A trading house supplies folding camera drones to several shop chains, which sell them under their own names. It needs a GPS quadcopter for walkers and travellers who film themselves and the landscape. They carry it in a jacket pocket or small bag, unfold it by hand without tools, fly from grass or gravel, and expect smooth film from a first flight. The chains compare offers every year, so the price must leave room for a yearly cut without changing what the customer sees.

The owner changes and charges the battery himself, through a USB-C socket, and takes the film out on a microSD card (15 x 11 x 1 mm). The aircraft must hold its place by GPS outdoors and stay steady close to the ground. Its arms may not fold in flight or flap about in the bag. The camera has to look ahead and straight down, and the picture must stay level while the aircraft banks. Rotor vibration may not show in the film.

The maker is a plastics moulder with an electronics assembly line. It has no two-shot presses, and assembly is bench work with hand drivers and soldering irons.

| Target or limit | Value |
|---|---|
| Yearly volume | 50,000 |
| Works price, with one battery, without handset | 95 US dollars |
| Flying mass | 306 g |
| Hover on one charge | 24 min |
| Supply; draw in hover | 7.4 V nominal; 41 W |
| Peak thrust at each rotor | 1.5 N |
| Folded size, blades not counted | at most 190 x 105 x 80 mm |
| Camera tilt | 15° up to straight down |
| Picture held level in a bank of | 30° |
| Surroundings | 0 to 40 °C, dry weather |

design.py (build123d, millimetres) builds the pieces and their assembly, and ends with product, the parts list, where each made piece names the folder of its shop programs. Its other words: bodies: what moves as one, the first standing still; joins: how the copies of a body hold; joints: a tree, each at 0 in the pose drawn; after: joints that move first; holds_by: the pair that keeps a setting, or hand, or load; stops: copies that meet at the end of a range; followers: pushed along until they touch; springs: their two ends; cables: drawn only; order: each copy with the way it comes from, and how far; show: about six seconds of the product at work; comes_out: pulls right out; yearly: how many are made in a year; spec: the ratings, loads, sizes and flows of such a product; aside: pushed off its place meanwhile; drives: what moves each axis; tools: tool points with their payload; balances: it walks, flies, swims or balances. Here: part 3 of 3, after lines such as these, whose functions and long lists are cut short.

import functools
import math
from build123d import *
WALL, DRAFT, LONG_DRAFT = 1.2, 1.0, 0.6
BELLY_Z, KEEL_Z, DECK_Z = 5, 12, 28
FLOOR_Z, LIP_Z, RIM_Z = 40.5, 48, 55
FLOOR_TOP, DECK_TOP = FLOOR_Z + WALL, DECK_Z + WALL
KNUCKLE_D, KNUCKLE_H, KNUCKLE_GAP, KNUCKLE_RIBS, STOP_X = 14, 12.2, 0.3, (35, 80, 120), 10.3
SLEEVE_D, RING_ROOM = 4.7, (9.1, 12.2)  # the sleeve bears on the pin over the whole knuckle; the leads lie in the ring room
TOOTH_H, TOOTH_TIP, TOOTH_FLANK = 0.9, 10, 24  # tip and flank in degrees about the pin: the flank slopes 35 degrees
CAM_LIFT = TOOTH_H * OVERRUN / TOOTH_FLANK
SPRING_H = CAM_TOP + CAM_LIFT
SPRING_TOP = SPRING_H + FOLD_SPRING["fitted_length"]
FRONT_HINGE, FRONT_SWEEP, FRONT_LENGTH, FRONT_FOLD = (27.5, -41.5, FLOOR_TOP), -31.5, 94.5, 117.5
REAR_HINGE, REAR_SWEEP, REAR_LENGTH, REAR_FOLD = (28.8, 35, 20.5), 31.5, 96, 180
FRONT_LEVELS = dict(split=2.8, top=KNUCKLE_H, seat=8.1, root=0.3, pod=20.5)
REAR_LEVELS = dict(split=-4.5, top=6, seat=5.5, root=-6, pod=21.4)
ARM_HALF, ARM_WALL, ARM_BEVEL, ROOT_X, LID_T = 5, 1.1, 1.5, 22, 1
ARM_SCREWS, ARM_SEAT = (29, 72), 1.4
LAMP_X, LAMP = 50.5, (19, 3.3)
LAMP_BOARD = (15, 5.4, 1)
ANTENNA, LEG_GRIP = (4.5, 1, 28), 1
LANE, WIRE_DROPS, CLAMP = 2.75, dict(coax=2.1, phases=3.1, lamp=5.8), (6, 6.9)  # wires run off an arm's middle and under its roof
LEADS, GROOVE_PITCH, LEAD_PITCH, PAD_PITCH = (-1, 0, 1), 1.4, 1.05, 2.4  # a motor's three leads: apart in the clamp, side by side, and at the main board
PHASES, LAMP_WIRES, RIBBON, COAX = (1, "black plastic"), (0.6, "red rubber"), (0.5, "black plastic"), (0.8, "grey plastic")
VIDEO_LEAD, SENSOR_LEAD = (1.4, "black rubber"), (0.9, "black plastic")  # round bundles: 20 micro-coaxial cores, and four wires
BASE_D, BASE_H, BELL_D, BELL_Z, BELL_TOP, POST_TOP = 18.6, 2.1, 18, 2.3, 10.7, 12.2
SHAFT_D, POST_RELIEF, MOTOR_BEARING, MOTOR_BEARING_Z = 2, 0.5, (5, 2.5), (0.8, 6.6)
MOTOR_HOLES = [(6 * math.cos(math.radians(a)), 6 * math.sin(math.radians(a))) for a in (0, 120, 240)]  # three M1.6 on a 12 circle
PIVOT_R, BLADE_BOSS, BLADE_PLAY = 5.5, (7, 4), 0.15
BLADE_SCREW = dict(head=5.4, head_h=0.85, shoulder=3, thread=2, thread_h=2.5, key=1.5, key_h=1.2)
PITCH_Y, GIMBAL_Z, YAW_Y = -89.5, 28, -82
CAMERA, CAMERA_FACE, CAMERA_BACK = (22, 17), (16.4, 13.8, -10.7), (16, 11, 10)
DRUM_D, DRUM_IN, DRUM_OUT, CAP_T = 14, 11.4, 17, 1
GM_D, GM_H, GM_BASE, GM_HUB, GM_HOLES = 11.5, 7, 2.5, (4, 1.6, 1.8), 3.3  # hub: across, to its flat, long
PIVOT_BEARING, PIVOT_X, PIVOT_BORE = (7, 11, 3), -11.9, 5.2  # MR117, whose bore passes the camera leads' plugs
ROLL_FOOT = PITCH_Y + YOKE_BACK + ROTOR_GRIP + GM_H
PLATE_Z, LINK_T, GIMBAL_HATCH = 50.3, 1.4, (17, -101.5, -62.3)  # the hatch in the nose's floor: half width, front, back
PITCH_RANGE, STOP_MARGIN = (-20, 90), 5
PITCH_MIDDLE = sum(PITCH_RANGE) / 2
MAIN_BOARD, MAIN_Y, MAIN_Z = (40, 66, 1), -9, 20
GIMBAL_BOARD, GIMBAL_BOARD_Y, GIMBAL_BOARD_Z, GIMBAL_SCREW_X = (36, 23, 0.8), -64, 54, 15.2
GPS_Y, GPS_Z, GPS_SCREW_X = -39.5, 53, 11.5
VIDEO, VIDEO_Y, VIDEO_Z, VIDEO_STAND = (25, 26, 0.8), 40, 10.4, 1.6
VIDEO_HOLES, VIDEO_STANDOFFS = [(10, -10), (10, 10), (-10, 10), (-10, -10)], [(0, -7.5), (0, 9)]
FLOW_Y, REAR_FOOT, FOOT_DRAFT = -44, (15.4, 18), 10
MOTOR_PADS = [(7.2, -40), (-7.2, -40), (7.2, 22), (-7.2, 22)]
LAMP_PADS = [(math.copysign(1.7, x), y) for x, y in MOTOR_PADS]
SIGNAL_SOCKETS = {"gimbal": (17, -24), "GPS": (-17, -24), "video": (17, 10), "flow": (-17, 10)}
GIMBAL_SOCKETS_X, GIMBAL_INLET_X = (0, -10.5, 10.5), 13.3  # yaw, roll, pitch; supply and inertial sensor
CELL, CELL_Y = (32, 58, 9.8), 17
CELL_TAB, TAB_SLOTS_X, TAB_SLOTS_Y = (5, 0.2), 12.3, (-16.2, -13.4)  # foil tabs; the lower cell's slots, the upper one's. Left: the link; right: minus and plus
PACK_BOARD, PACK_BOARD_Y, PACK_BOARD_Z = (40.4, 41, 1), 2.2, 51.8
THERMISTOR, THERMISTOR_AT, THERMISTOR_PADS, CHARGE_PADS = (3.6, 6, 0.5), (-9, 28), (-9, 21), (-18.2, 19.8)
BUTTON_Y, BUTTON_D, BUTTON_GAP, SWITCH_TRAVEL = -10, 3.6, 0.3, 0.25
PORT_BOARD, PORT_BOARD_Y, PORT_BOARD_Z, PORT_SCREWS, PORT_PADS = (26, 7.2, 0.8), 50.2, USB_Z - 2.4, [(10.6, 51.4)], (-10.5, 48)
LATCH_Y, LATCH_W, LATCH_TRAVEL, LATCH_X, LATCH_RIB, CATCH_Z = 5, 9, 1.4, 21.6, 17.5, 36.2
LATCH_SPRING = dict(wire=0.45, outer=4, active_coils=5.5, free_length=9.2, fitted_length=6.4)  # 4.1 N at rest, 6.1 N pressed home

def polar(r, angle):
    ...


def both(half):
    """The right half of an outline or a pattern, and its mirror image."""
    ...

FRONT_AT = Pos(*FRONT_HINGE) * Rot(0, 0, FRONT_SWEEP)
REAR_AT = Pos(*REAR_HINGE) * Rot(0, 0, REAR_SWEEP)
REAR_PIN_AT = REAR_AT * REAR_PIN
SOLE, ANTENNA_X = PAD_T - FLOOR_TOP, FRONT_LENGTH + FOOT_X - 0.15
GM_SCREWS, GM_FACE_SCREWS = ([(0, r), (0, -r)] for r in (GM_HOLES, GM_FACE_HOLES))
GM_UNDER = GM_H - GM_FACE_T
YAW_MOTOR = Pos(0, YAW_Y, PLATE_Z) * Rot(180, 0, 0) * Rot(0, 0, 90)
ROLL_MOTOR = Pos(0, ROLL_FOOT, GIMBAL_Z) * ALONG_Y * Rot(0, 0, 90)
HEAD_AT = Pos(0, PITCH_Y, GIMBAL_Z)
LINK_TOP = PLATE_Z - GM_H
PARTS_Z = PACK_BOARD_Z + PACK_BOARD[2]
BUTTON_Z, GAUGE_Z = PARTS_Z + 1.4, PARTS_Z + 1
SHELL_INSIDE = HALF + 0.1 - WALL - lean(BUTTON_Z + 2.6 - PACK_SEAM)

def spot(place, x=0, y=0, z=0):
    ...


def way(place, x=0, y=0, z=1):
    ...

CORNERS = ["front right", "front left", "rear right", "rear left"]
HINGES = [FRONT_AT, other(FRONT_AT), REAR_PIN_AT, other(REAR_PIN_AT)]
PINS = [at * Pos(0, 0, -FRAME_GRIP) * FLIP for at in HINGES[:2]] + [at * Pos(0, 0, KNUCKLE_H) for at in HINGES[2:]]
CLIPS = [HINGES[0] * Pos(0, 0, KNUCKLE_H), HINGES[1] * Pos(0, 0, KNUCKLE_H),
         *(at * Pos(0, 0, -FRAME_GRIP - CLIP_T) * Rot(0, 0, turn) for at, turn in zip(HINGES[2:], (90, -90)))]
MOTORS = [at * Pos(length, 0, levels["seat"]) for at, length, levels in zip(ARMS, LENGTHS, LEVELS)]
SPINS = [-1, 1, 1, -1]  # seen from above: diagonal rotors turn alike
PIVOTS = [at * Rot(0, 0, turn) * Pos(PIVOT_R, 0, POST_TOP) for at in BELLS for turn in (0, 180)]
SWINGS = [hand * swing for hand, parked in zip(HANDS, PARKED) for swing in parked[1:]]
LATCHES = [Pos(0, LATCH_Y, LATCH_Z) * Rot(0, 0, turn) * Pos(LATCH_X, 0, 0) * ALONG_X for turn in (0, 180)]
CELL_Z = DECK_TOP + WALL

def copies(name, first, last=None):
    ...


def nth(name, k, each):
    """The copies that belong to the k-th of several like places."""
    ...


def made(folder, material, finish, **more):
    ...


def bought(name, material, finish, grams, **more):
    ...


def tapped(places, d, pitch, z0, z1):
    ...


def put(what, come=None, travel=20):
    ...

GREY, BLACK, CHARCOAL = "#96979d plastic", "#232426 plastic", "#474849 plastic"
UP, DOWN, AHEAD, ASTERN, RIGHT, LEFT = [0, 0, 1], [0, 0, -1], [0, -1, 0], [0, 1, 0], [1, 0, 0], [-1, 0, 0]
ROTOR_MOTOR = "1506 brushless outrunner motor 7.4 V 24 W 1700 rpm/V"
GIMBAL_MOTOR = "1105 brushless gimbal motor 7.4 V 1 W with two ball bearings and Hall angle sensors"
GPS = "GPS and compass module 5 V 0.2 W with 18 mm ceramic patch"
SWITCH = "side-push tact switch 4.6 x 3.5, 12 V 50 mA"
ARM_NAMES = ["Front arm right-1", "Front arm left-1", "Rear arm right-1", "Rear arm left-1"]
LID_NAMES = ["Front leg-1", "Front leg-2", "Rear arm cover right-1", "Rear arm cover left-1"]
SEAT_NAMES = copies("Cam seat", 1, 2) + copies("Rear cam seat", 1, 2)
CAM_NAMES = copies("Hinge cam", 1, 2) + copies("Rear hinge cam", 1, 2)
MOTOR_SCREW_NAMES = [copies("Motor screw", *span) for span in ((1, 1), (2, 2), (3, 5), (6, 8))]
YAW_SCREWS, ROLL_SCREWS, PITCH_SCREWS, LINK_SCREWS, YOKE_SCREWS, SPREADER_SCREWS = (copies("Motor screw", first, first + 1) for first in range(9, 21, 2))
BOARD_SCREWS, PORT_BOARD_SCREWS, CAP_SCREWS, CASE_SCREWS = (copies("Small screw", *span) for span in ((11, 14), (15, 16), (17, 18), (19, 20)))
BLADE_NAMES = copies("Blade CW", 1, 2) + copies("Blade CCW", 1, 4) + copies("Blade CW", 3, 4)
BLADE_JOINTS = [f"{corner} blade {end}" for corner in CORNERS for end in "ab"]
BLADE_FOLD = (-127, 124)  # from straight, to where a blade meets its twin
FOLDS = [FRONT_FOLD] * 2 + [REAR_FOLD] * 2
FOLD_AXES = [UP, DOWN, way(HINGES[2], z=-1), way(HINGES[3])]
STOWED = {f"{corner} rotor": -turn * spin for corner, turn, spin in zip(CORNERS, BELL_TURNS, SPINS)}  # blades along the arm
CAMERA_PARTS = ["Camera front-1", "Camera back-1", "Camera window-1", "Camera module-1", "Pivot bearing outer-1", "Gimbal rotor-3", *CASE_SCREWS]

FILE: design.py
PACK_PARTS = ["Battery tray-1", "Battery shell-1", "Cell-1", "Cell-2", "Battery board-1", "Battery socket-1", "Power switch-1",
              "Light guide-1", "Latch spring-1", "Latch spring-2", "Port board-1", "Thermistor-1", *BOARD_SCREWS, *PORT_BOARD_SCREWS]
LATCH_NAMES = ["right latch", "left latch"]


def arm_parts(k):
    return [ARM_NAMES[k], LID_NAMES[k], *(f"{name}-{k + 1}" for name in ("Motor base", "Motor stator", "Lamp window", "Lamp board", "Wire clamp", "Fold spring")),
            *nth("Motor bearing", k, 2), *MOTOR_SCREW_NAMES[k], *nth("Small screw", k, 2), *([f"Foot pad-{k + 1}", f"Antenna-{k + 1}", *nth("Leg screw", k, 2)] if k < 2 else [])]


def arm_joints(k):
    corner = CORNERS[k]
    first = {f"{corner} rotor": STOWED[f"{corner} rotor"]}
    if k < 2:
        first |= {f"{CORNERS[k + 2]} rotor": STOWED[f"{CORNERS[k + 2]} rotor"], f"{CORNERS[k + 2]} fold": REAR_FOLD}
    joints = [{"name": f"{corner} fold", "type": "hinge", "on": "hull", "moves": f"{corner} arm", "at": spot(HINGES[k]), "axis": FOLD_AXES[k],
               "range": [0, FOLDS[k]], "after": first, "holds_by": [CAM_NAMES[k], SEAT_NAMES[k]], "lifted": True},
              {"name": f"{corner} detent", "type": "slide", "on": f"{corner} arm", "moves": f"{corner} cam", "at": spot(HINGES[k]), "axis": way(HINGES[k]), "range": [-CAM_LIFT, TOOTH_H]},
              {"name": f"{corner} rotor", "type": "hinge", "on": f"{corner} arm", "moves": f"{corner} rotor", "at": spot(MOTORS[k]), "axis": [0, 0, SPINS[k]]}]
    for b in (2 * k, 2 * k + 1):  # a blade is flung straight by its spin
        joints.append({"name": BLADE_JOINTS[b], "type": "hinge", "on": f"{corner} rotor", "moves": BLADE_JOINTS[b], "at": spot(PIVOTS[b]), "axis": [0, 0, SPINS[k]],
                       "range": [end - SWINGS[b] * SPINS[k] for end in BLADE_FOLD], "holds_by": "load"})
    return joints


def arm_steps(k):
    n = k + 1
    lid = [put(LID_NAMES[k]), put(f"Lamp board-{n}", UP), *([put(f"Foot pad-{n}", DOWN), put(f"Antenna-{n}", UP, 50)] if k < 2 else [])]
    return {"group": f"{CORNERS[k]} arm", "steps": [
        put(ARM_NAMES[k]), put([f"Motor base-{n}", f"Motor stator-{n}", f"Motor bell-{n}", *nth("Motor bearing", k, 2)], UP), put(MOTOR_SCREW_NAMES[k], DOWN),
        put(f"Lamp window-{n}", DOWN), put(f"Wire clamp-{n}", DOWN), {"group": f"{CORNERS[k]} lid", "steps": lid}, put(f"@{CORNERS[k]} lid", DOWN),
        put(nth("Small screw", k, 2) + (nth("Leg screw", k, 2) if k < 2 else []), DOWN, 50),
        *([] if k < 2 else [put(name, way(HINGES[k], z=-1)) for name in (f"Fold spring-{n}", CAM_NAMES[k])])]}


def hinge_steps(k):
    """In front the pin is pressed in first, and the rest is stacked on it; behind, the pressed pin holds the arm until its clip is on."""
    n, out, arm = k + 1, way(HINGES[k]), f"@{CORNERS[k]} arm"
    pin, clip = put(f"Hinge pin-{n}", way(PINS[k]), 28), put(f"Hinge clip-{n}", way(CLIPS[k], -1, 0, 0), 12)
    if k < 2:
        return [pin, put(SEAT_NAMES[k], out), put(CAM_NAMES[k], out), put(f"Fold spring-{n}", out), arm_steps(k), put(arm, out, 60), clip]
    return [{"put": [SEAT_NAMES[k]], "path": [[4 * v for v in out], [0, 0, -20]]}, arm_steps(k), {"put": [arm], "path": [[0.8 * v for v in out], [0, 0, -40]]}, pin, clip]


# ---------------------------------------------------------------- cables

def cable(d, finish, *runs):
    """Each run is a body, a place on it, and points there; a point may end in the way that the cable heads, and the first and last do."""
    stations = [(body, Vector(spot(place, *p[:3])), Vector(way(place, *p[3:])) if p[3:] else None) for body, place, *points in runs for p in points]
    through = []
    for k, (body, at, heading) in enumerate(stations):
        if heading is None:
            come, go = at - stations[k - 1][1], stations[k + 1][1] - at
            heading = come.normalized() * go.length + go.normalized() * come.length
        through.append([body, [round(v, 2) for v in at], [round(v, 3) for v in heading.normalized()]])
    return {"d": d, "finish": finish, "through": through}


def left_and_right(lead):
    through = [[body.replace("right", "left"), [-x, y, z], [-u, v, w]] for body, (x, y, z), (u, v, w) in lead["through"]]
    return [lead, {**lead, "through": through}]


def twinned(lead):
    """A gimbal motor's phases, and beside them the ribbon of its Hall sensor."""
    return [{**lead, "through": [[body, [round(v + shift, 2) for v in at], heading] for body, at, heading in lead["through"]]} for shift in (0.2, -0.2)]


def ring(angles, h0, h1):
    """A part turn in a knuckle's ring room."""
    r = sum(RING_ROOM) / 4
    sweep = angles[-1] - angles[0]
    slope = (h1 - h0) / abs(math.radians(sweep) * r)
    return [(*polar(r, angle), h0 + (h1 - h0) * (angle - angles[0]) / sweep, *polar(1, angle + math.copysign(90, sweep)), slope) for angle in angles]


def motor_tail(levels, length, low, y):
    """From the windings down through the motor's foot into the arm."""
    x, seat = length - 6.3, levels["seat"]
    return (x, y, seat + BASE_H + 0.3, *DOWN), (x - 0.05, y, low + 4.9, *DOWN), (x - 5, y + 0.2, low, *LEFT)


def clamped(levels, lead, side, n=0):
    """Along an arm, straight through its wire clamp."""
    z = levels["top"] - ARM_WALL - WIRE_DROPS[lead] + n * GROOVE_PITCH
    return [(ARM_SCREWS[0] + end * CLAMP[0] / 2, side * LANE, z, *LEFT) for end in (1, -1)]


def lamp_tail(levels):
    """From the back of a lamp board; side is 1 in front and -1 behind."""
    z, side = levels["split"] + LAMP_BOARD[1] / 2, 1 if levels is FRONT_LEVELS else -1
    return (LAMP_X, side * LAMP_BOARD[2] / 2, z, 0, side, 0), (LAMP_X - 2.3, side * LANE, z, *LEFT), *clamped(levels, "lamp", side)


def front_knuckle(high, low, aside=0):
    """Into the ring room and a short way round it; folding winds 11 mm more on."""
    return (STOP_X, 0.7 + aside, high), *ring((-35, -58), low + 0.4, low)


def slack_loop(low, shift):
    """From a front knuckle down through the floor, and in a loose bight over the main board, which pays out that length."""
    return ((21.5, -46.8, FLOOR_TOP + low, *LEFT), (17.2 - shift, -46.5, FLOOR_Z + 0.5), (17 - shift, -40, 34.5), (14.5 - shift, -30, 29.5),
            (12.4 - shift, -35, 24), (11.6 - shift, -43.6, 21.5))


def soldered(at, come):
    """Round the main board's end, from ahead (-1) or behind (1), and up into its plated holes."""
    x, y = at
    under = MAIN_Z - MAIN_BOARD[2]
    return (x + 1, y + come * 3.6, under - 2.6), (x, y, under, *UP)


def front_phase(n):
    """One of the right front motor's leads, from the lowest (-1) to the highest (1)."""
    s, (x, y) = n * LEAD_PITCH, MOTOR_PADS[0]
    return cable(*PHASES, ("front right arm", FRONT_AT, *motor_tail(FRONT_LEVELS, FRONT_LENGTH, 3.7, -s), (ARM_SCREWS[1], LANE, 6.6 + 1.2 * s), (60, LANE, 8 + 1.2 * s, *LEFT),
                           *clamped(FRONT_LEVELS, "phases", 1, n), *front_knuckle(4.3 + s / 4, 3.4 + s, 0.1 + s)),
                 ("hull", HULL, *slack_loop(3.4 + s, 0.8 + s), *soldered((x - n * PAD_PITCH, y), -1)))


def rear_phase(n):
    """One of the right rear motor's leads. They leave the ring room side by side."""
    s, (x, y) = n * LEAD_PITCH, MOTOR_PADS[2]
    return cable(*PHASES, ("rear right arm", REAR_AT, *motor_tail(REAR_LEVELS, REAR_LENGTH, 0.6, s), (ARM_SCREWS[1], -LANE, 1.5 + 1.3 * s, *LEFT),
                           *clamped(REAR_LEVELS, "phases", -1, n), (16, 0.6, 2.4 + s)),
                 ("rear right arm", REAR_PIN_AT, (8.2, 1 + s, 9.8), *ring((8 * n - 50, 8 * n - 80), 7.2 - 0.8 * n, 4.4 - 0.8 * n)),
                 ("hull", REAR_PIN_AT, (s - 0.7, -5.3, 0), (s - 0.9, -5.3, -4)),
                 ("hull", HULL, (12.7 - s / 2, 39.2 + s, 15.3), (6.8 - s, 34 + s / 2, 16), (6.6 - s, 29, 16.2), *soldered((x - n * PAD_PITCH, y), 1)))


def signal_socket(name, come):
    """Up into a socket under the main board, from ahead (-1) or behind (1)."""
    x, y = SIGNAL_SOCKETS[name]
    return (x, y + come * 3, SOCKET_Z - 3, 0, -come, 0), (x, y, SOCKET_Z, *UP)


def gimbal_socket(x):
    """From a socket at the gimbal board's front edge, round that edge and back under it."""
    y = GIMBAL_BOARD_Y - GIMBAL_BOARD[1] / 2
    return (x, y + 0.9, GIMBAL_LEAD_Z, *AHEAD), (x, y - 1.6, GIMBAL_BOARD_Z + 0.5, *DOWN), (x, y + 0.3, GIMBAL_BOARD_Z - 1.3, *ASTERN)


def backward(points):
    return [(x, y, z, -u, -v, -w) for x, y, z, u, v, w in reversed(points)]


def out_of_drum(x, side):
    """Out through a drum's notch, and back over the yoke."""
    return (side * x, *polar(DRUM_D / 2, PITCH_MIDDLE), 0, *polar(1, PITCH_MIDDLE)), (side * x, 11.5, 5, *ASTERN)


def roll_loop(side, x):
    """From the yoke in a free bow, 26 long where full roll needs 23, to the yaw link's back, up which it is taped."""
    y = ROLL_FOOT + LINK_T + 1
    return (("roll yoke", HEAD_AT, (side * 14.4, 17, 2.5)), ("yaw link", HULL, (side * 8, y + 0.2, GIMBAL_Z + 1.2), (side * x, y, GIMBAL_Z + 6, *UP), (side * x, y, LINK_TOP - 1, *UP)))


def camera_tail(z, x, tie):
    """From the camera's back along the pitch axis, where the lead twists, and out through the hollow pivot."""
    return (("camera", HEAD_AT, (-2, 0.6, z, *LEFT), (-6, 0, z, *LEFT)),
            ("roll yoke", HEAD_AT, (PIVOT_X, 0, z, *LEFT), (-x, *polar(3, PITCH_MIDDLE)), *out_of_drum(x, -1)), *roll_loop(-1, tie))


def cell_tab(x, y, z):
    """A foil tab, from a cell's end up through its slot in the battery board."""
    front = CELL_Y - CELL[1] / 2
    return cable(CELL_TAB[1], "nickel", ("battery", HULL, (x, front, z, *AHEAD), (x, y, z + front - y, *UP), (x, y, PARTS_Z, *UP)))


HULL = Location()
SOCKET_Z, GIMBAL_LEAD_Z = MAIN_Z - MAIN_BOARD[2] - 4.2, GIMBAL_BOARD_Z + GIMBAL_BOARD[2] + 1.5
GIMBAL_REAR, VIDEO_FRONT = GIMBAL_BOARD_Y + GIMBAL_BOARD[1] / 2 - 0.9, (VIDEO_Y - VIDEO[1] / 2, VIDEO_Z + 0.9)
ARM_CABLES = [
    *map(front_phase, LEADS),
    cable(*LAMP_WIRES, ("front right arm", FRONT_AT, *lamp_tail(FRONT_LEVELS), *front_knuckle(3.5, 1.8)),
          ("hull", HULL, *slack_loop(1.8, -1), (7, -45.6, 18.6), *soldered(LAMP_PADS[0], -1))),
    cable(*COAX, ("front right arm", FRONT_AT, (ANTENNA_X, 0, SOLE + WALL + ANTENNA[2], *UP), (FRONT_LENGTH + 2, -0.4, -2), (FRONT_LENGTH - 3, -1, 2), (FRONT_LENGTH - 8, -2, 3.8),
                  (82, -LANE, 5), (ARM_SCREWS[1], -LANE, 8), (60, -LANE, 9, *LEFT), *clamped(FRONT_LEVELS, "coax", -1), *front_knuckle(5.5, 5.1)),
          ("hull", HULL, *slack_loop(5.1, 2.6), (6, -45, 14), (12, -36, 13.4), (11, 0, 13.4), (8, 20, 12), (7, *VIDEO_FRONT, *ASTERN))),
    *map(rear_phase, LEADS),
    cable(*LAMP_WIRES, ("rear right arm", REAR_AT, *lamp_tail(REAR_LEVELS), (16, 1, 0)),
          ("rear right arm", REAR_PIN_AT, (8.2, 0.4, 8.3), (6, -1, 7.2), *ring((-35, -55, -70), 6, 2)),
          ("hull", REAR_PIN_AT, (1.3, -5.1, 0), (1.1, -5.3, -4)), ("hull", HULL, (11.5, 41.5, 15.4), (4.6, 34, 16), *soldered(LAMP_PADS[2], 1))),
]

GIMBAL_CABLES = [  # from the link to the board's edge each hangs in a free bight, 30 long where full yaw needs 21
    cable(*RIBBON, ("hull", HULL, *gimbal_socket(GIMBAL_SOCKETS_X[0]), (0, -72.6, 50.9, *DOWN), (0, -74.5, PLATE_Z - 1.3, *AHEAD), (0, YAW_Y + GM_D / 2, PLATE_Z - 1.3, *AHEAD))),
    cable(*RIBBON, ("hull", HULL, *gimbal_socket(GIMBAL_SOCKETS_X[1]), (-7, -69, 52.4), (-4, -61, 51.5), (-2, -59, 47.5)),
          ("yaw link", HULL, (-2, -69, LINK_TOP + 1.6), (-7.4, -70, LINK_TOP - 0.5, *DOWN), (-7.2, -68.8, 36), (-8.2, -68.7, GIMBAL_Z + 2.4, *DOWN), (-GM_D / 2, -68.7, GIMBAL_Z, *RIGHT))),
    cable(*RIBBON, ("roll yoke", HEAD_AT, (14, *polar(GM_D / 2, PITCH_MIDDLE), 0, *polar(1, PITCH_MIDDLE)), *out_of_drum(14, 1)), *roll_loop(1, 2),
          ("hull", HULL, (2, -58.5, 46.5), (4, -60.5, 51.5), (7, -69, 52.4), *backward(gimbal_socket(GIMBAL_SOCKETS_X[2])))),
]
CAMERA_CABLES = [
    cable(*SENSOR_LEAD, *camera_tail(0.7, 15.4, 3.2),
          ("hull", HULL, (-6, -61, 46.5), (-11.5, -62, 45), (-11, -55, 45), (-12, -51, 49), (-13, -51, 54.3, *UP), (-GIMBAL_INLET_X, GIMBAL_REAR, GIMBAL_LEAD_Z, *AHEAD))),
    cable(*VIDEO_LEAD, *camera_tail(-0.5, 14.1, 1.6),
          ("hull", HULL, (2, -62, 45.5), (7, -57, 44), (2, -53, 44.6), (-2.5, -49, 42.5), (-2.5, -48, 38), (-3, -47.6, 20), (-3, -40, 14.2), (-2.5, -20, 13.4), (-2.5, *VIDEO_FRONT, *ASTERN))),
]
HULL_CABLES = [
    cable(*RIBBON, ("hull", HULL, (GIMBAL_INLET_X, GIMBAL_REAR, GIMBAL_LEAD_Z, *ASTERN), (14.8, -49, 54.6), (14.8, -43, 47), (14.8, -42, 40), (18.5, -44.4, 22), (17, -39, 13),
                    *signal_socket("gimbal", -1))),
    cable(*RIBBON, ("hull", HULL, (0, GPS_Y - 7, GPS_Z - 1.5, *AHEAD), (0, -49, 49, *DOWN), (0, -48.5, 38), (-0.5, -47, 19), (-6, -41, 13.6), (-14, -33, 11.8), *signal_socket("GPS", -1))),
    cable(*RIBBON, ("hull", HULL, (2.5, *VIDEO_FRONT, *AHEAD), (7, 20.5, 11.2), (14, 17, 11.4), *signal_socket("video", 1))),
    # the one lead to the belly cover is long enough to lay that beside the hull
    cable(*RIBBON, ("hull", HULL, (0, FLOW_Y + 5, BELLY_Z + WALL + 5, *ASTERN), (8, -28, 9), (9, -2, 8.5), (2, 3, 8.5), (-3, -24, 8.5), (-11, -28, 9), (-15, -8, 10), *signal_socket("flow", -1))),
]
PACK_CABLES = [
    *(cell_tab(x, y, CELL_Z + (k + 0.5) * CELL[2]) for k, y in enumerate(TAB_SLOTS_Y) for x in (TAB_SLOTS_X, -TAB_SLOTS_X)),
    cable(1.2, "red rubber", ("battery", HULL, (*PORT_PADS, PORT_BOARD_Z + PORT_BOARD[2], *UP), (-15, 48.2, 41), (-18.4, 43.5, 44), (-18.2, 25, 46), (*CHARGE_PADS, PACK_BOARD_Z, *UP))),
    *(cable(0.3, "black plastic", ("battery", HULL, (THERMISTOR_AT[0] + x, THERMISTOR_AT[1] - THERMISTOR[1] / 2, CELL_Z + 2 * CELL[2] + 0.25, *AHEAD),
                                   (THERMISTOR_PADS[0] + x, THERMISTOR_PADS[1], PACK_BOARD_Z, *UP))) for x in (0.9, -0.9)),
]
CABLES = [*(lead for right in ARM_CABLES for lead in left_and_right(right)), *(lead for middle in GIMBAL_CABLES for lead in twinned(middle)), *CAMERA_CABLES, *HULL_CABLES, *PACK_CABLES]

product = {
    "name": "Folding GPS camera quadcopter",
    "yearly": 50000,
    "pieces": {
        "Frame": made("frame", "ABS", GREY),
        "Top cover": made("top_cover", "ABS", GREY),
        "Belly cover": made("belly_cover", "ABS", GREY),
        "Nose bezel": made("nose_bezel", "ABS", CHARCOAL),
        "Eye lens": made("eye_lens", "PC", "#101114 plastic"),
        "Front arm right": made("front_arm_right", "PA6-GF30", GREY),
        "Front arm left": made("front_arm_left", "PA6-GF30", GREY),
        "Rear arm right": made("rear_arm_right", "PA6-GF30", GREY),
        "Rear arm left": made("rear_arm_left", "PA6-GF30", GREY),
        "Front leg": made("front_leg", "PA6-GF30", GREY),
        "Rear arm cover right": made("rear_arm_cover_right", "PA6-GF30", GREY),
        "Rear arm cover left": made("rear_arm_cover_left", "PA6-GF30", GREY),
        "Lamp window": made("lamp_window", "PC", "#2c2e30 plastic"),
        "Lamp board": made("lamp_board", "FR4", "green"),
        "Cam seat": made("cam_seat", "PA6", "#e8e6dc plastic"),
        "Rear cam seat": made("rear_cam_seat", "PA6", "#e8e6dc plastic"),
        "Wire clamp": made("wire_clamp", "silicone", "white rubber"),
        "Hinge cam": made("hinge_cam", "acetal (POM)", "white plastic"),
        "Rear hinge cam": made("rear_hinge_cam", "acetal (POM)", "white plastic"),
        "Fold spring": made("fold_spring", "stainless steel 304", "stainless steel"),
        "Hinge pin": made("hinge_pin", "stainless steel 420", "stainless steel"),
        "Blade CW": made("blade_cw", "PA6", CHARCOAL),
        "Blade CCW": made("blade_ccw", "PA6", CHARCOAL),
        # blade, motor and leg screws go in with thread lock, for which no join is listed
        "Blade screw": made("blade_screw", "cold-heading steel C10C", "nickel",
                            threads=[{"male": True, "d": BLADE_SCREW["thread"], "pitch": 0.4, "from": [0, 0, -0.4], "to": [0, 0, -BLADE_SCREW["thread_h"]]}]),
        "Gimbal plate": made("gimbal_plate", "ABS", BLACK),
        "Damper": made("damper", "silicone", "black rubber"),
        "Yaw link": made("yaw_link", "PA6-GF30", BLACK),
        "Roll yoke": made("roll_yoke", "PA6-GF30", BLACK),
        "Motor cap": made("motor_cap", "PA6-GF30", BLACK),
        "Pivot cap": made("pivot_cap", "PA6-GF30", BLACK),
        "Camera front": made("camera_front", "ABS", BLACK),
        "Camera back": made("camera_back", "ABS", BLACK),
        "Main board": made("main_board", "FR4", "black"),
        "Barometer foam": made("barometer_foam", "foam", "black foam"),
        "Gimbal board": made("gimbal_board", "FR4", "black"),
        "Heat spreader": made("heat_spreader", "aluminium 6063-T6", "black anodised aluminium"),
        "Battery tray": made("battery_tray", "ABS V0", GREY),
        "Battery shell": made("battery_shell", "ABS V0", GREY),
        "Battery board": made("battery_board", "FR4", "green"),
        "Port board": made("port_board", "FR4", "green"),
        "Power button": made("power_button", "ABS", GREY),
        "Light guide": made("light_guide", "PC", "clear"),
        "Battery latch": made("battery_latch", "acetal (POM)", GREY),
        "Latch spring": made("latch_spring", "stainless steel 304", "stainless steel"),
        "Motor base": bought(ROTOR_MOTOR, "aluminium", "black paint", 1.5, threads=tapped(MOTOR_HOLES, 1.6, 0.35, 0, BASE_H)),
        "Motor stator": bought(ROTOR_MOTOR, "electrical steel and copper", "copper", 6),
        "Motor bell": bought(ROTOR_MOTOR, "aluminium, steel and neodymium", "aluminium", 5,
                             threads=tapped(both([(PIVOT_R, 0)]), BLADE_SCREW["thread"], 0.4, POST_TOP - POST_RELIEF, BELL_TOP - 1)),
        "Motor bearing": bought(ROTOR_MOTOR, "steel", "steel", 0.25),
        "Gimbal stator": bought(GIMBAL_MOTOR, "aluminium, steel and copper", "black paint", 2.2, threads=tapped(GM_SCREWS, 1.6, 0.35, 0, GM_BASE)),
        "Gimbal rotor": bought(GIMBAL_MOTOR, "steel and neodymium", "blackened steel", 1.6, threads=tapped(GM_FACE_SCREWS, 1.6, 0.35, GM_H, GM_UNDER)),
        "Pivot bearing inner": bought("MR117ZZ ball bearing 7 x 11 x 3", "steel", "steel", 0.35),
        "Pivot bearing outer": bought("MR117ZZ ball bearing 7 x 11 x 3", "steel", "steel", 0.45),
        "Camera window": bought("coated glass window 12.7 x 7.5 x 0.6", "glass", "#bcb89c paint", 0.14),
        "Camera module": bought("4K camera module with lens and inertial sensor 3.3 V 0.4 W", "plastic and glass", "black plastic", 2.5),
        "GPS module": bought(GPS, "FR4", "#1c2c3c plastic", 2.5),
        "GPS patch": bought(GPS, "ceramic", "#d8b08c plastic", 5),
        "Video module": bought("4K video encoder and 2.4 / 5 GHz radio module with push-push microSD socket 5 V 2 W", "FR4", "steel", 5,
                               threads=tapped(VIDEO_STANDOFFS, 1.6, 0.35, 0, VIDEO_STAND + VIDEO[2])),
        "Thermal pad": bought("adhesive silicone thermal pad 15 x 12.5 x 0.5, 3 W/mK", "silicone", "grey rubber", 0.25),
        "Antenna": bought("2.4 / 5 GHz strip antenna 28 x 4.5 x 1", "FR4", "green", 0.25),
        "Flow camera": bought("optical flow camera module 5 V 0.1 W", "plastic and glass", "black plastic", 1),
        "Cell": bought("lithium polymer pouch cell 983258 3.7 V 2250 mAh", "lithium polymer", "aluminium", 39),
        "Battery plug": bought("6-blade battery header 2.5 mm pitch 7 A a blade", "gold-plated brass in PA", "black plastic", 1.3),
        "Battery socket": bought("6-blade battery receptacle 2.5 mm pitch 7 A a blade, raised, for a board", "gold-plated brass in PA", "black plastic", 2.4),
        "Thermistor": bought("film NTC thermistor 100k B4100 with leads", "polyimide", "#b8741c plastic", 0.05),
        "Power switch": bought(SWITCH, "plastic and steel", "steel", 0.05),
        "Switch plunger": bought(SWITCH, "plastic", "black plastic", 0.01),
        "Foot pad": {"bought": "FOOT 5x1"},
        "Hinge clip": {"bought": "DIN6799 2.3"},
        "Motor screw": {"bought": "ISO7045 M1.6x3"},
        "Leg screw": {"bought": "ISO7045 M1.6x4"},
        "Shell screw": {"bought": "TAPPING 1.7x5"},
        "Small screw": {"bought": "TAPPING 1.4x4"},
        "Long screw": {"bought": "TAPPING 1.4x6"},
    },
    "bodies": {
        "hull": ["Frame-1"],
        **{f"{corner} arm": arm_parts(k) for k, corner in enumerate(CORNERS)},
        **{f"{corner} cam": [CAM_NAMES[k]] for k, corner in enumerate(CORNERS)},
        **{f"{corner} rotor": [f"Motor bell-{k + 1}", *nth("Blade screw", k, 2)] for k, corner in enumerate(CORNERS)},
        **{joint: [blade] for joint, blade in zip(BLADE_JOINTS, BLADE_NAMES)},
        "yaw link": ["Yaw link-1", "Gimbal rotor-1", "Gimbal stator-2", *ROLL_SCREWS, *LINK_SCREWS],
        "roll yoke": ["Roll yoke-1", "Gimbal rotor-2", "Gimbal stator-3", "Motor cap-1", "Pivot cap-1", "Pivot bearing inner-1", *PITCH_SCREWS, *YOKE_SCREWS, *CAP_SCREWS],
        "camera": CAMERA_PARTS,
        "battery": PACK_PARTS,
        "power button": ["Power button-1"],
        "switch plunger": ["Switch plunger-1"],
        **{name: [f"Battery latch-{k + 1}"] for k, name in enumerate(LATCH_NAMES)},
    },
    "joins": [
        *[[f"Eye lens-{n}", "Nose bezel-1", "glue"] for n in (1, 2)],
        *[[f"Lamp window-{k + 1}", ARM_NAMES[k], "glue"] for k in range(4)],
        *[[f"Lamp board-{k + 1}", LID_NAMES[k], "glue"] for k in range(4)],
        *[[f"Foot pad-{k + 1}", on, "glue"] for k, on in enumerate([*LID_NAMES[:2], "Belly cover-1", "Belly cover-1"])],
        *[[f"Antenna-{n}", f"Front leg-{n}", "glue"] for n in (1, 2)],
        *[[seat, "Frame-1", "glue"] for seat in SEAT_NAMES],
        *[[f"Hinge pin-{n}", "Frame-1", "press"] for n in range(1, 5)],
        *[[f"Hinge clip-{n}", f"Hinge pin-{n}", "snap"] for n in range(1, 5)],
        # a damper's collars are pulled through their holes
        *[[f"Damper-{n}", on, "snap"] for n in range(1, 5) for on in ("Frame-1", "Gimbal plate-1")],
        *[[held, half, "clamp"] for held in ("Gimbal rotor-3", "Pivot bearing outer-1") for half in ("Camera front-1", "Camera back-1")],
        ["Pivot bearing inner-1", "Pivot cap-1", "press"],
        ["Camera window-1", "Camera front-1", "glue"], ["Camera module-1", "Camera front-1", "glue"],
        ["Battery plug-1", "Main board-1", "solder"], ["Battery socket-1", "Battery board-1", "solder"], ["Power switch-1", "Battery board-1", "solder"],
        # the flow camera, the cells and the thermistor are taped on, and the pack's weld is ultrasonic
        ["Flow camera-1", "Belly cover-1", "glue"], ["Thermal pad-1", "Heat spreader-1", "glue"], ["Barometer foam-1", "Main board-1", "glue"],
        ["Cell-1", "Battery tray-1", "glue"], ["Cell-2", "Cell-1", "glue"], ["Thermistor-1", "Cell-2", "glue"],
        ["Light guide-1", "Battery shell-1", "glue"], ["Battery shell-1", "Battery tray-1", "weld"],
    ],
    "joints": [
        *[joint for k in range(4) for joint in arm_joints(k)],
        # the gimbal's ranges are the controller's; moulded stops lie about 5 degrees beyond them
        {"name": "gimbal yaw", "type": "hinge", "on": "hull", "moves": "yaw link", "at": spot(YAW_MOTOR), "axis": UP, "range": [-20, 20]},
        {"name": "gimbal roll", "type": "hinge", "on": "yaw link", "moves": "roll yoke", "at": spot(ROLL_MOTOR), "axis": ASTERN, "range": [-35, 35]},
        {"name": "gimbal pitch", "type": "hinge", "on": "roll yoke", "moves": "camera", "at": spot(HEAD_AT), "axis": RIGHT, "range": list(PITCH_RANGE)},
        {"name": "battery", "type": "slide", "on": "hull", "moves": "battery", "at": [0, CELL_Y, DECK_TOP], "axis": UP, "range": [0, 30], "comes_out": True,
         "after": {name: LATCH_TRAVEL for name in LATCH_NAMES}, "holds_by": ["Battery latch-1", "Frame-1"]},
        {"name": "power button", "type": "slide", "on": "battery", "moves": "power button", "at": [SHELL_INSIDE, BUTTON_Y, BUTTON_Z], "axis": LEFT, "range": [0, BUTTON_GAP + SWITCH_TRAVEL]},
        {"name": "switch plunger", "type": "slide", "on": "battery", "moves": "switch plunger", "at": [SHELL_INSIDE, BUTTON_Y, BUTTON_Z], "axis": LEFT, "range": [0, SWITCH_TRAVEL]},
        *[{"name": name, "type": "slide", "on": "battery", "moves": name, "at": spot(at), "axis": way(at, z=-1), "range": [0, LATCH_TRAVEL]} for name, at in zip(LATCH_NAMES, LATCHES)],
    ],
    "stops": [
        *[{"joint": f"{corner} fold", "at": 0, "between": [ARM_NAMES[k], "Frame-1"]} for k, corner in enumerate(CORNERS)],
        *[{"joint": f"{corner} fold", "at": FOLDS[k], "between": [(ARM_NAMES if k < 2 else LID_NAMES)[k], "Frame-1"]} for k, corner in enumerate(CORNERS)],
        *[{"joint": name, "at": end, "between": [f"Battery latch-{k + 1}", "Battery tray-1"]} for k, name in enumerate(LATCH_NAMES) for end in (0, LATCH_TRAVEL)],
        {"joint": "power button", "at": 0, "between": ["Power button-1", "Battery shell-1"]},
        {"joint": "power button", "at": BUTTON_GAP + SWITCH_TRAVEL, "between": ["Power button-1", "Switch plunger-1"]},
        {"joint": "switch plunger", "at": SWITCH_TRAVEL, "between": ["Switch plunger-1", "Power switch-1"]},
    ],
    "followers": [
        *[{"joint": f"{corner} detent", "between": [CAM_NAMES[k], SEAT_NAMES[k]], "toward": -1} for k, corner in enumerate(CORNERS)],
        {"joint": "switch plunger", "between": ["Switch plunger-1", "Power button-1"], "toward": -1},
    ],
    "springs": [
        *[{"copy": f"Fold spring-{k + 1}", "from": [f"{corner} cam", spot(HINGES[k], z=SPRING_H)], "to": [f"{corner} arm", spot(HINGES[k], z=SPRING_TOP)]} for k, corner in enumerate(CORNERS)],
        *[{"copy": f"Latch spring-{k + 1}", "from": ["battery", spot(at, z=LATCH_RIB - LATCH_X)], "to": [name, spot(at, z=LATCH_RIB - LATCH_X + LATCH_SPRING["fitted_length"])]}
          for k, (name, at) in enumerate(zip(LATCH_NAMES, LATCHES))],
    ],
    "drives": [
        # 1700 rpm/V is 5.6 mN m an ampere. Hover: 0.78 N a rotor at 5,900 rpm, 9.5 mN m, 1.9 A. Full throttle: 1.5 N at 8,100 rpm, 18 mN m, 3.4 A
        *[{"joint": f"{corner} rotor", "by": [f"Motor stator-{k + 1}", f"Motor bell-{k + 1}"], "rated": 0.012, "peak": 0.018, "speed": 48600} for k, corner in enumerate(CORNERS)],
        *[{"joint": f"gimbal {axis}", "by": [f"Gimbal stator-{k + 1}", f"Gimbal rotor-{k + 1}"], "rated": 0.003, "peak": 0.005, "speed": 100} for k, axis in enumerate(("yaw", "roll", "pitch"))],
    ],
    "tools": [{"on": "Camera window-1", "at": spot(HEAD_AT, y=CAMERA_FACE[2]), "payload_kg": 0}],
    "balances": True,
    # Rails: 7.4 V from two cells, whose 5 mm foil tabs are soldered in the battery board's slots, through the pack's 20 A fuse, protection switches,
    #   button-worked output switch and three blades a pole, joined by the boards' copper; 5.5 A in hover and 14 A at most;
    #   5 V 2 A from the main board's step-down converter; 3.3 V 0.6 A on the main board and 0.25 A on the gimbal board, each from a regulator.
    # Charging: 5 V 1.9 A from the USB-C port in the tail by a twin lead to the battery board, which reads the thermistor on the upper cell.
    # Rotor motors: a DRV8316 bridge each (8 A, 95 milliohms: 0.4 W in hover, 1.6 W at the motor's 3.4 A); three thin-walled FEP leads of 24 AWG lie side by side
    #   in the arm's knuckle, and are soldered to the main board.
    # Lamps: a red and a green LED in each arm, 5 V 9 mA each, by a soldered 3-way ribbon; the controller switches each colour, front and rear apart.
    # Gimbal motors and their Hall sensors: an STSPIN233 each (1.3 A against 0.2 A), two 3-way ribbons to one plug each; the board takes 7.4 V and its commands by a 4-way ribbon.
    # Camera: video and supply by a micro-coaxial bundle to the video module, its inertial sensor by four wires to the gimbal board, both through the hollow pitch pivot.
    # GPS and compass (5 V 40 mA), video module (5 V 0.5 A with the camera), flow camera (5 V 20 mA): a ribbon each to the main board, which carries the gyro and barometer.
    # Antennas: a coaxial lead from each front leg to the video module. There are no brakes; the handset's stop command drops the bridges' ARM line,
    # and a long press on the pack's button cuts all power. A ribbon, a foil tab or a twin lead is drawn as one cord of its thickness
    "cables": CABLES,
    "order": [
        put("Frame-1"),
        *[step for k in range(4) for step in hinge_steps(k)],
        {"group": "camera", "steps": [put("Camera front-1"), put("Camera window-1", AHEAD), put("Camera module-1", ASTERN)]},
        {"group": "pitch drive", "steps": [put("Motor cap-1"), put(["Gimbal stator-3", "Gimbal rotor-3"], LEFT), put(PITCH_SCREWS, RIGHT)]},
        # the camera's leads are threaded through the loose bearing and the drum, then laid into the slit spigot
        {"group": "pivot", "steps": [put("Pivot cap-1"), put(["Pivot bearing inner-1", "Pivot bearing outer-1"], RIGHT)]},
        {"group": "head", "steps": [put("Roll yoke-1"), put(["Gimbal stator-2", "Gimbal rotor-2"], ASTERN), put(YOKE_SCREWS, AHEAD, 30), put("Camera back-1", AHEAD, 30),
                                    put("@pitch drive", RIGHT), put("@pivot", LEFT), put(CAP_SCREWS[0], RIGHT), put(CAP_SCREWS[1], LEFT),
                                    put("@camera", AHEAD, 30), put(CASE_SCREWS, ASTERN, 30)]},
        {"group": "gimbal", "steps": [put("Yaw link-1"), put(["Gimbal stator-1", "Gimbal rotor-1"], UP), put(LINK_SCREWS, DOWN, 25),
                                      put("@head", AHEAD, 40), put(ROLL_SCREWS, ASTERN)]},
        put(copies("Damper", 1, 4), UP), put("Gimbal plate-1", UP), put("@gimbal", DOWN, 45), put(YAW_SCREWS, UP),
        put("Gimbal board-1", UP), put(copies("Small screw", 9, 10), UP),
        put(["GPS module-1", "GPS patch-1"], UP), put(copies("Shell screw", 13, 14), UP),
        {"group": "bezel", "steps": [put("Nose bezel-1"), put(copies("Eye lens", 1, 2), AHEAD)]}, put("@bezel", UP),
        put("Top cover-1", UP), put(copies("Shell screw", 1, 2), DOWN, 45), put(copies("Shell screw", 3, 4), ASTERN, 30),
        {"group": "main board", "steps": [put("Main board-1"), put("Battery plug-1", UP), put("Barometer foam-1", DOWN)]},
        put("@main board", DOWN, 30), put(copies("Shell screw", 9, 12), DOWN),
        # the arms' leads, threaded with bare ends, are now soldered to the main board, and the modules are plugged in from the open belly
        put("Video module-1", DOWN), put(copies("Long screw", 1, 4), DOWN),
        {"group": "spreader", "steps": [put("Heat spreader-1"), put("Thermal pad-1", UP)]}, put("@spreader", DOWN), put(SPREADER_SCREWS, DOWN),
        {"group": "belly", "steps": [put("Belly cover-1"), put("Flow camera-1", UP), put(copies("Foot pad", 3, 4), DOWN)]},
        put("@belly", DOWN), put(copies("Shell screw", 5, 8), DOWN, 25),
        {"group": "pack board", "steps": [put("Battery board-1"), put(["Power switch-1", "Switch plunger-1"], UP), put("Battery socket-1", DOWN)]},
        {"group": "pack top", "steps": [put("Battery shell-1"), {"put": ["Power button-1", "Light guide-1"], "path": [[-4, 0, 0], [0, 0, -20]]}]},
        {"group": "battery", "steps": [put("Battery tray-1"), {"put": ["Port board-1"], "path": [[0, -2, 0], [0, 0, 25]]}, put(PORT_BOARD_SCREWS, UP, 25),
                                       *[step for k, at in enumerate(LATCHES) for step in (
                                           {"group": LATCH_NAMES[k], "steps": [put(f"Battery latch-{k + 1}"), put(f"Latch spring-{k + 1}", way(at, z=-1))]},
                                           {"put": [f"@{LATCH_NAMES[k]}"], "path": [way(at, z=-LATCH_TRAVEL), [0, 0, 20]]})],
                                       put("Cell-1", UP, 25), put("Cell-2", UP), put("Thermistor-1", UP), put("@pack board", UP, 25), put(BOARD_SCREWS, UP),
                                       # the tabs and leads are soldered on the open board; then the shell goes on
                                       put("@pack top", UP)]},
        put("@battery", UP, 40) | {"aside": {f"Battery latch-{k + 1}": way(at, z=-LATCH_TRAVEL) for k, at in enumerate(LATCHES)}},  # with both latches pinched
        put(BLADE_NAMES, UP), put(copies("Blade screw", 1, 8), UP),
    ],
    "show": [
        {"move": {**{f"{corner} rotor": 1080 for corner in CORNERS}, "gimbal pitch": 80, "gimbal yaw": 18}, "seconds": 1.2, "steady": True},
        {"move": {**{f"{corner} rotor": 2160 for corner in CORNERS}, "gimbal pitch": 20, "gimbal yaw": -18, "gimbal roll": 20}, "seconds": 1.2, "steady": True},
        {"move": {**{name: 2880 + turn for name, turn in STOWED.items()}, "gimbal pitch": 0, "gimbal yaw": 0, "gimbal roll": 0}, "seconds": 1},
        {"move": {f"{corner} fold": REAR_FOLD for corner in CORNERS[2:]}, "seconds": 1},
        {"move": {f"{corner} fold": FRONT_FOLD for corner in CORNERS[:2]}, "seconds": 1},
        {"move": {f"{corner} fold": 0 for corner in CORNERS[:2]}, "seconds": 0.7},
        {"move": {f"{corner} fold": 0 for corner in CORNERS[2:]}, "seconds": 0.7},
    ],
    "spec": {"grams": 306, "size": [None, None, 68], "volts": 7.4, "watts": 41, "run_hours": 0.4,
             "loads": [{"on": f"Motor base-{k + 1}", "newtons": 1.5, "way": UP, "at": spot(at)} for k, at in enumerate(MOTORS)]},  # peak thrust
}
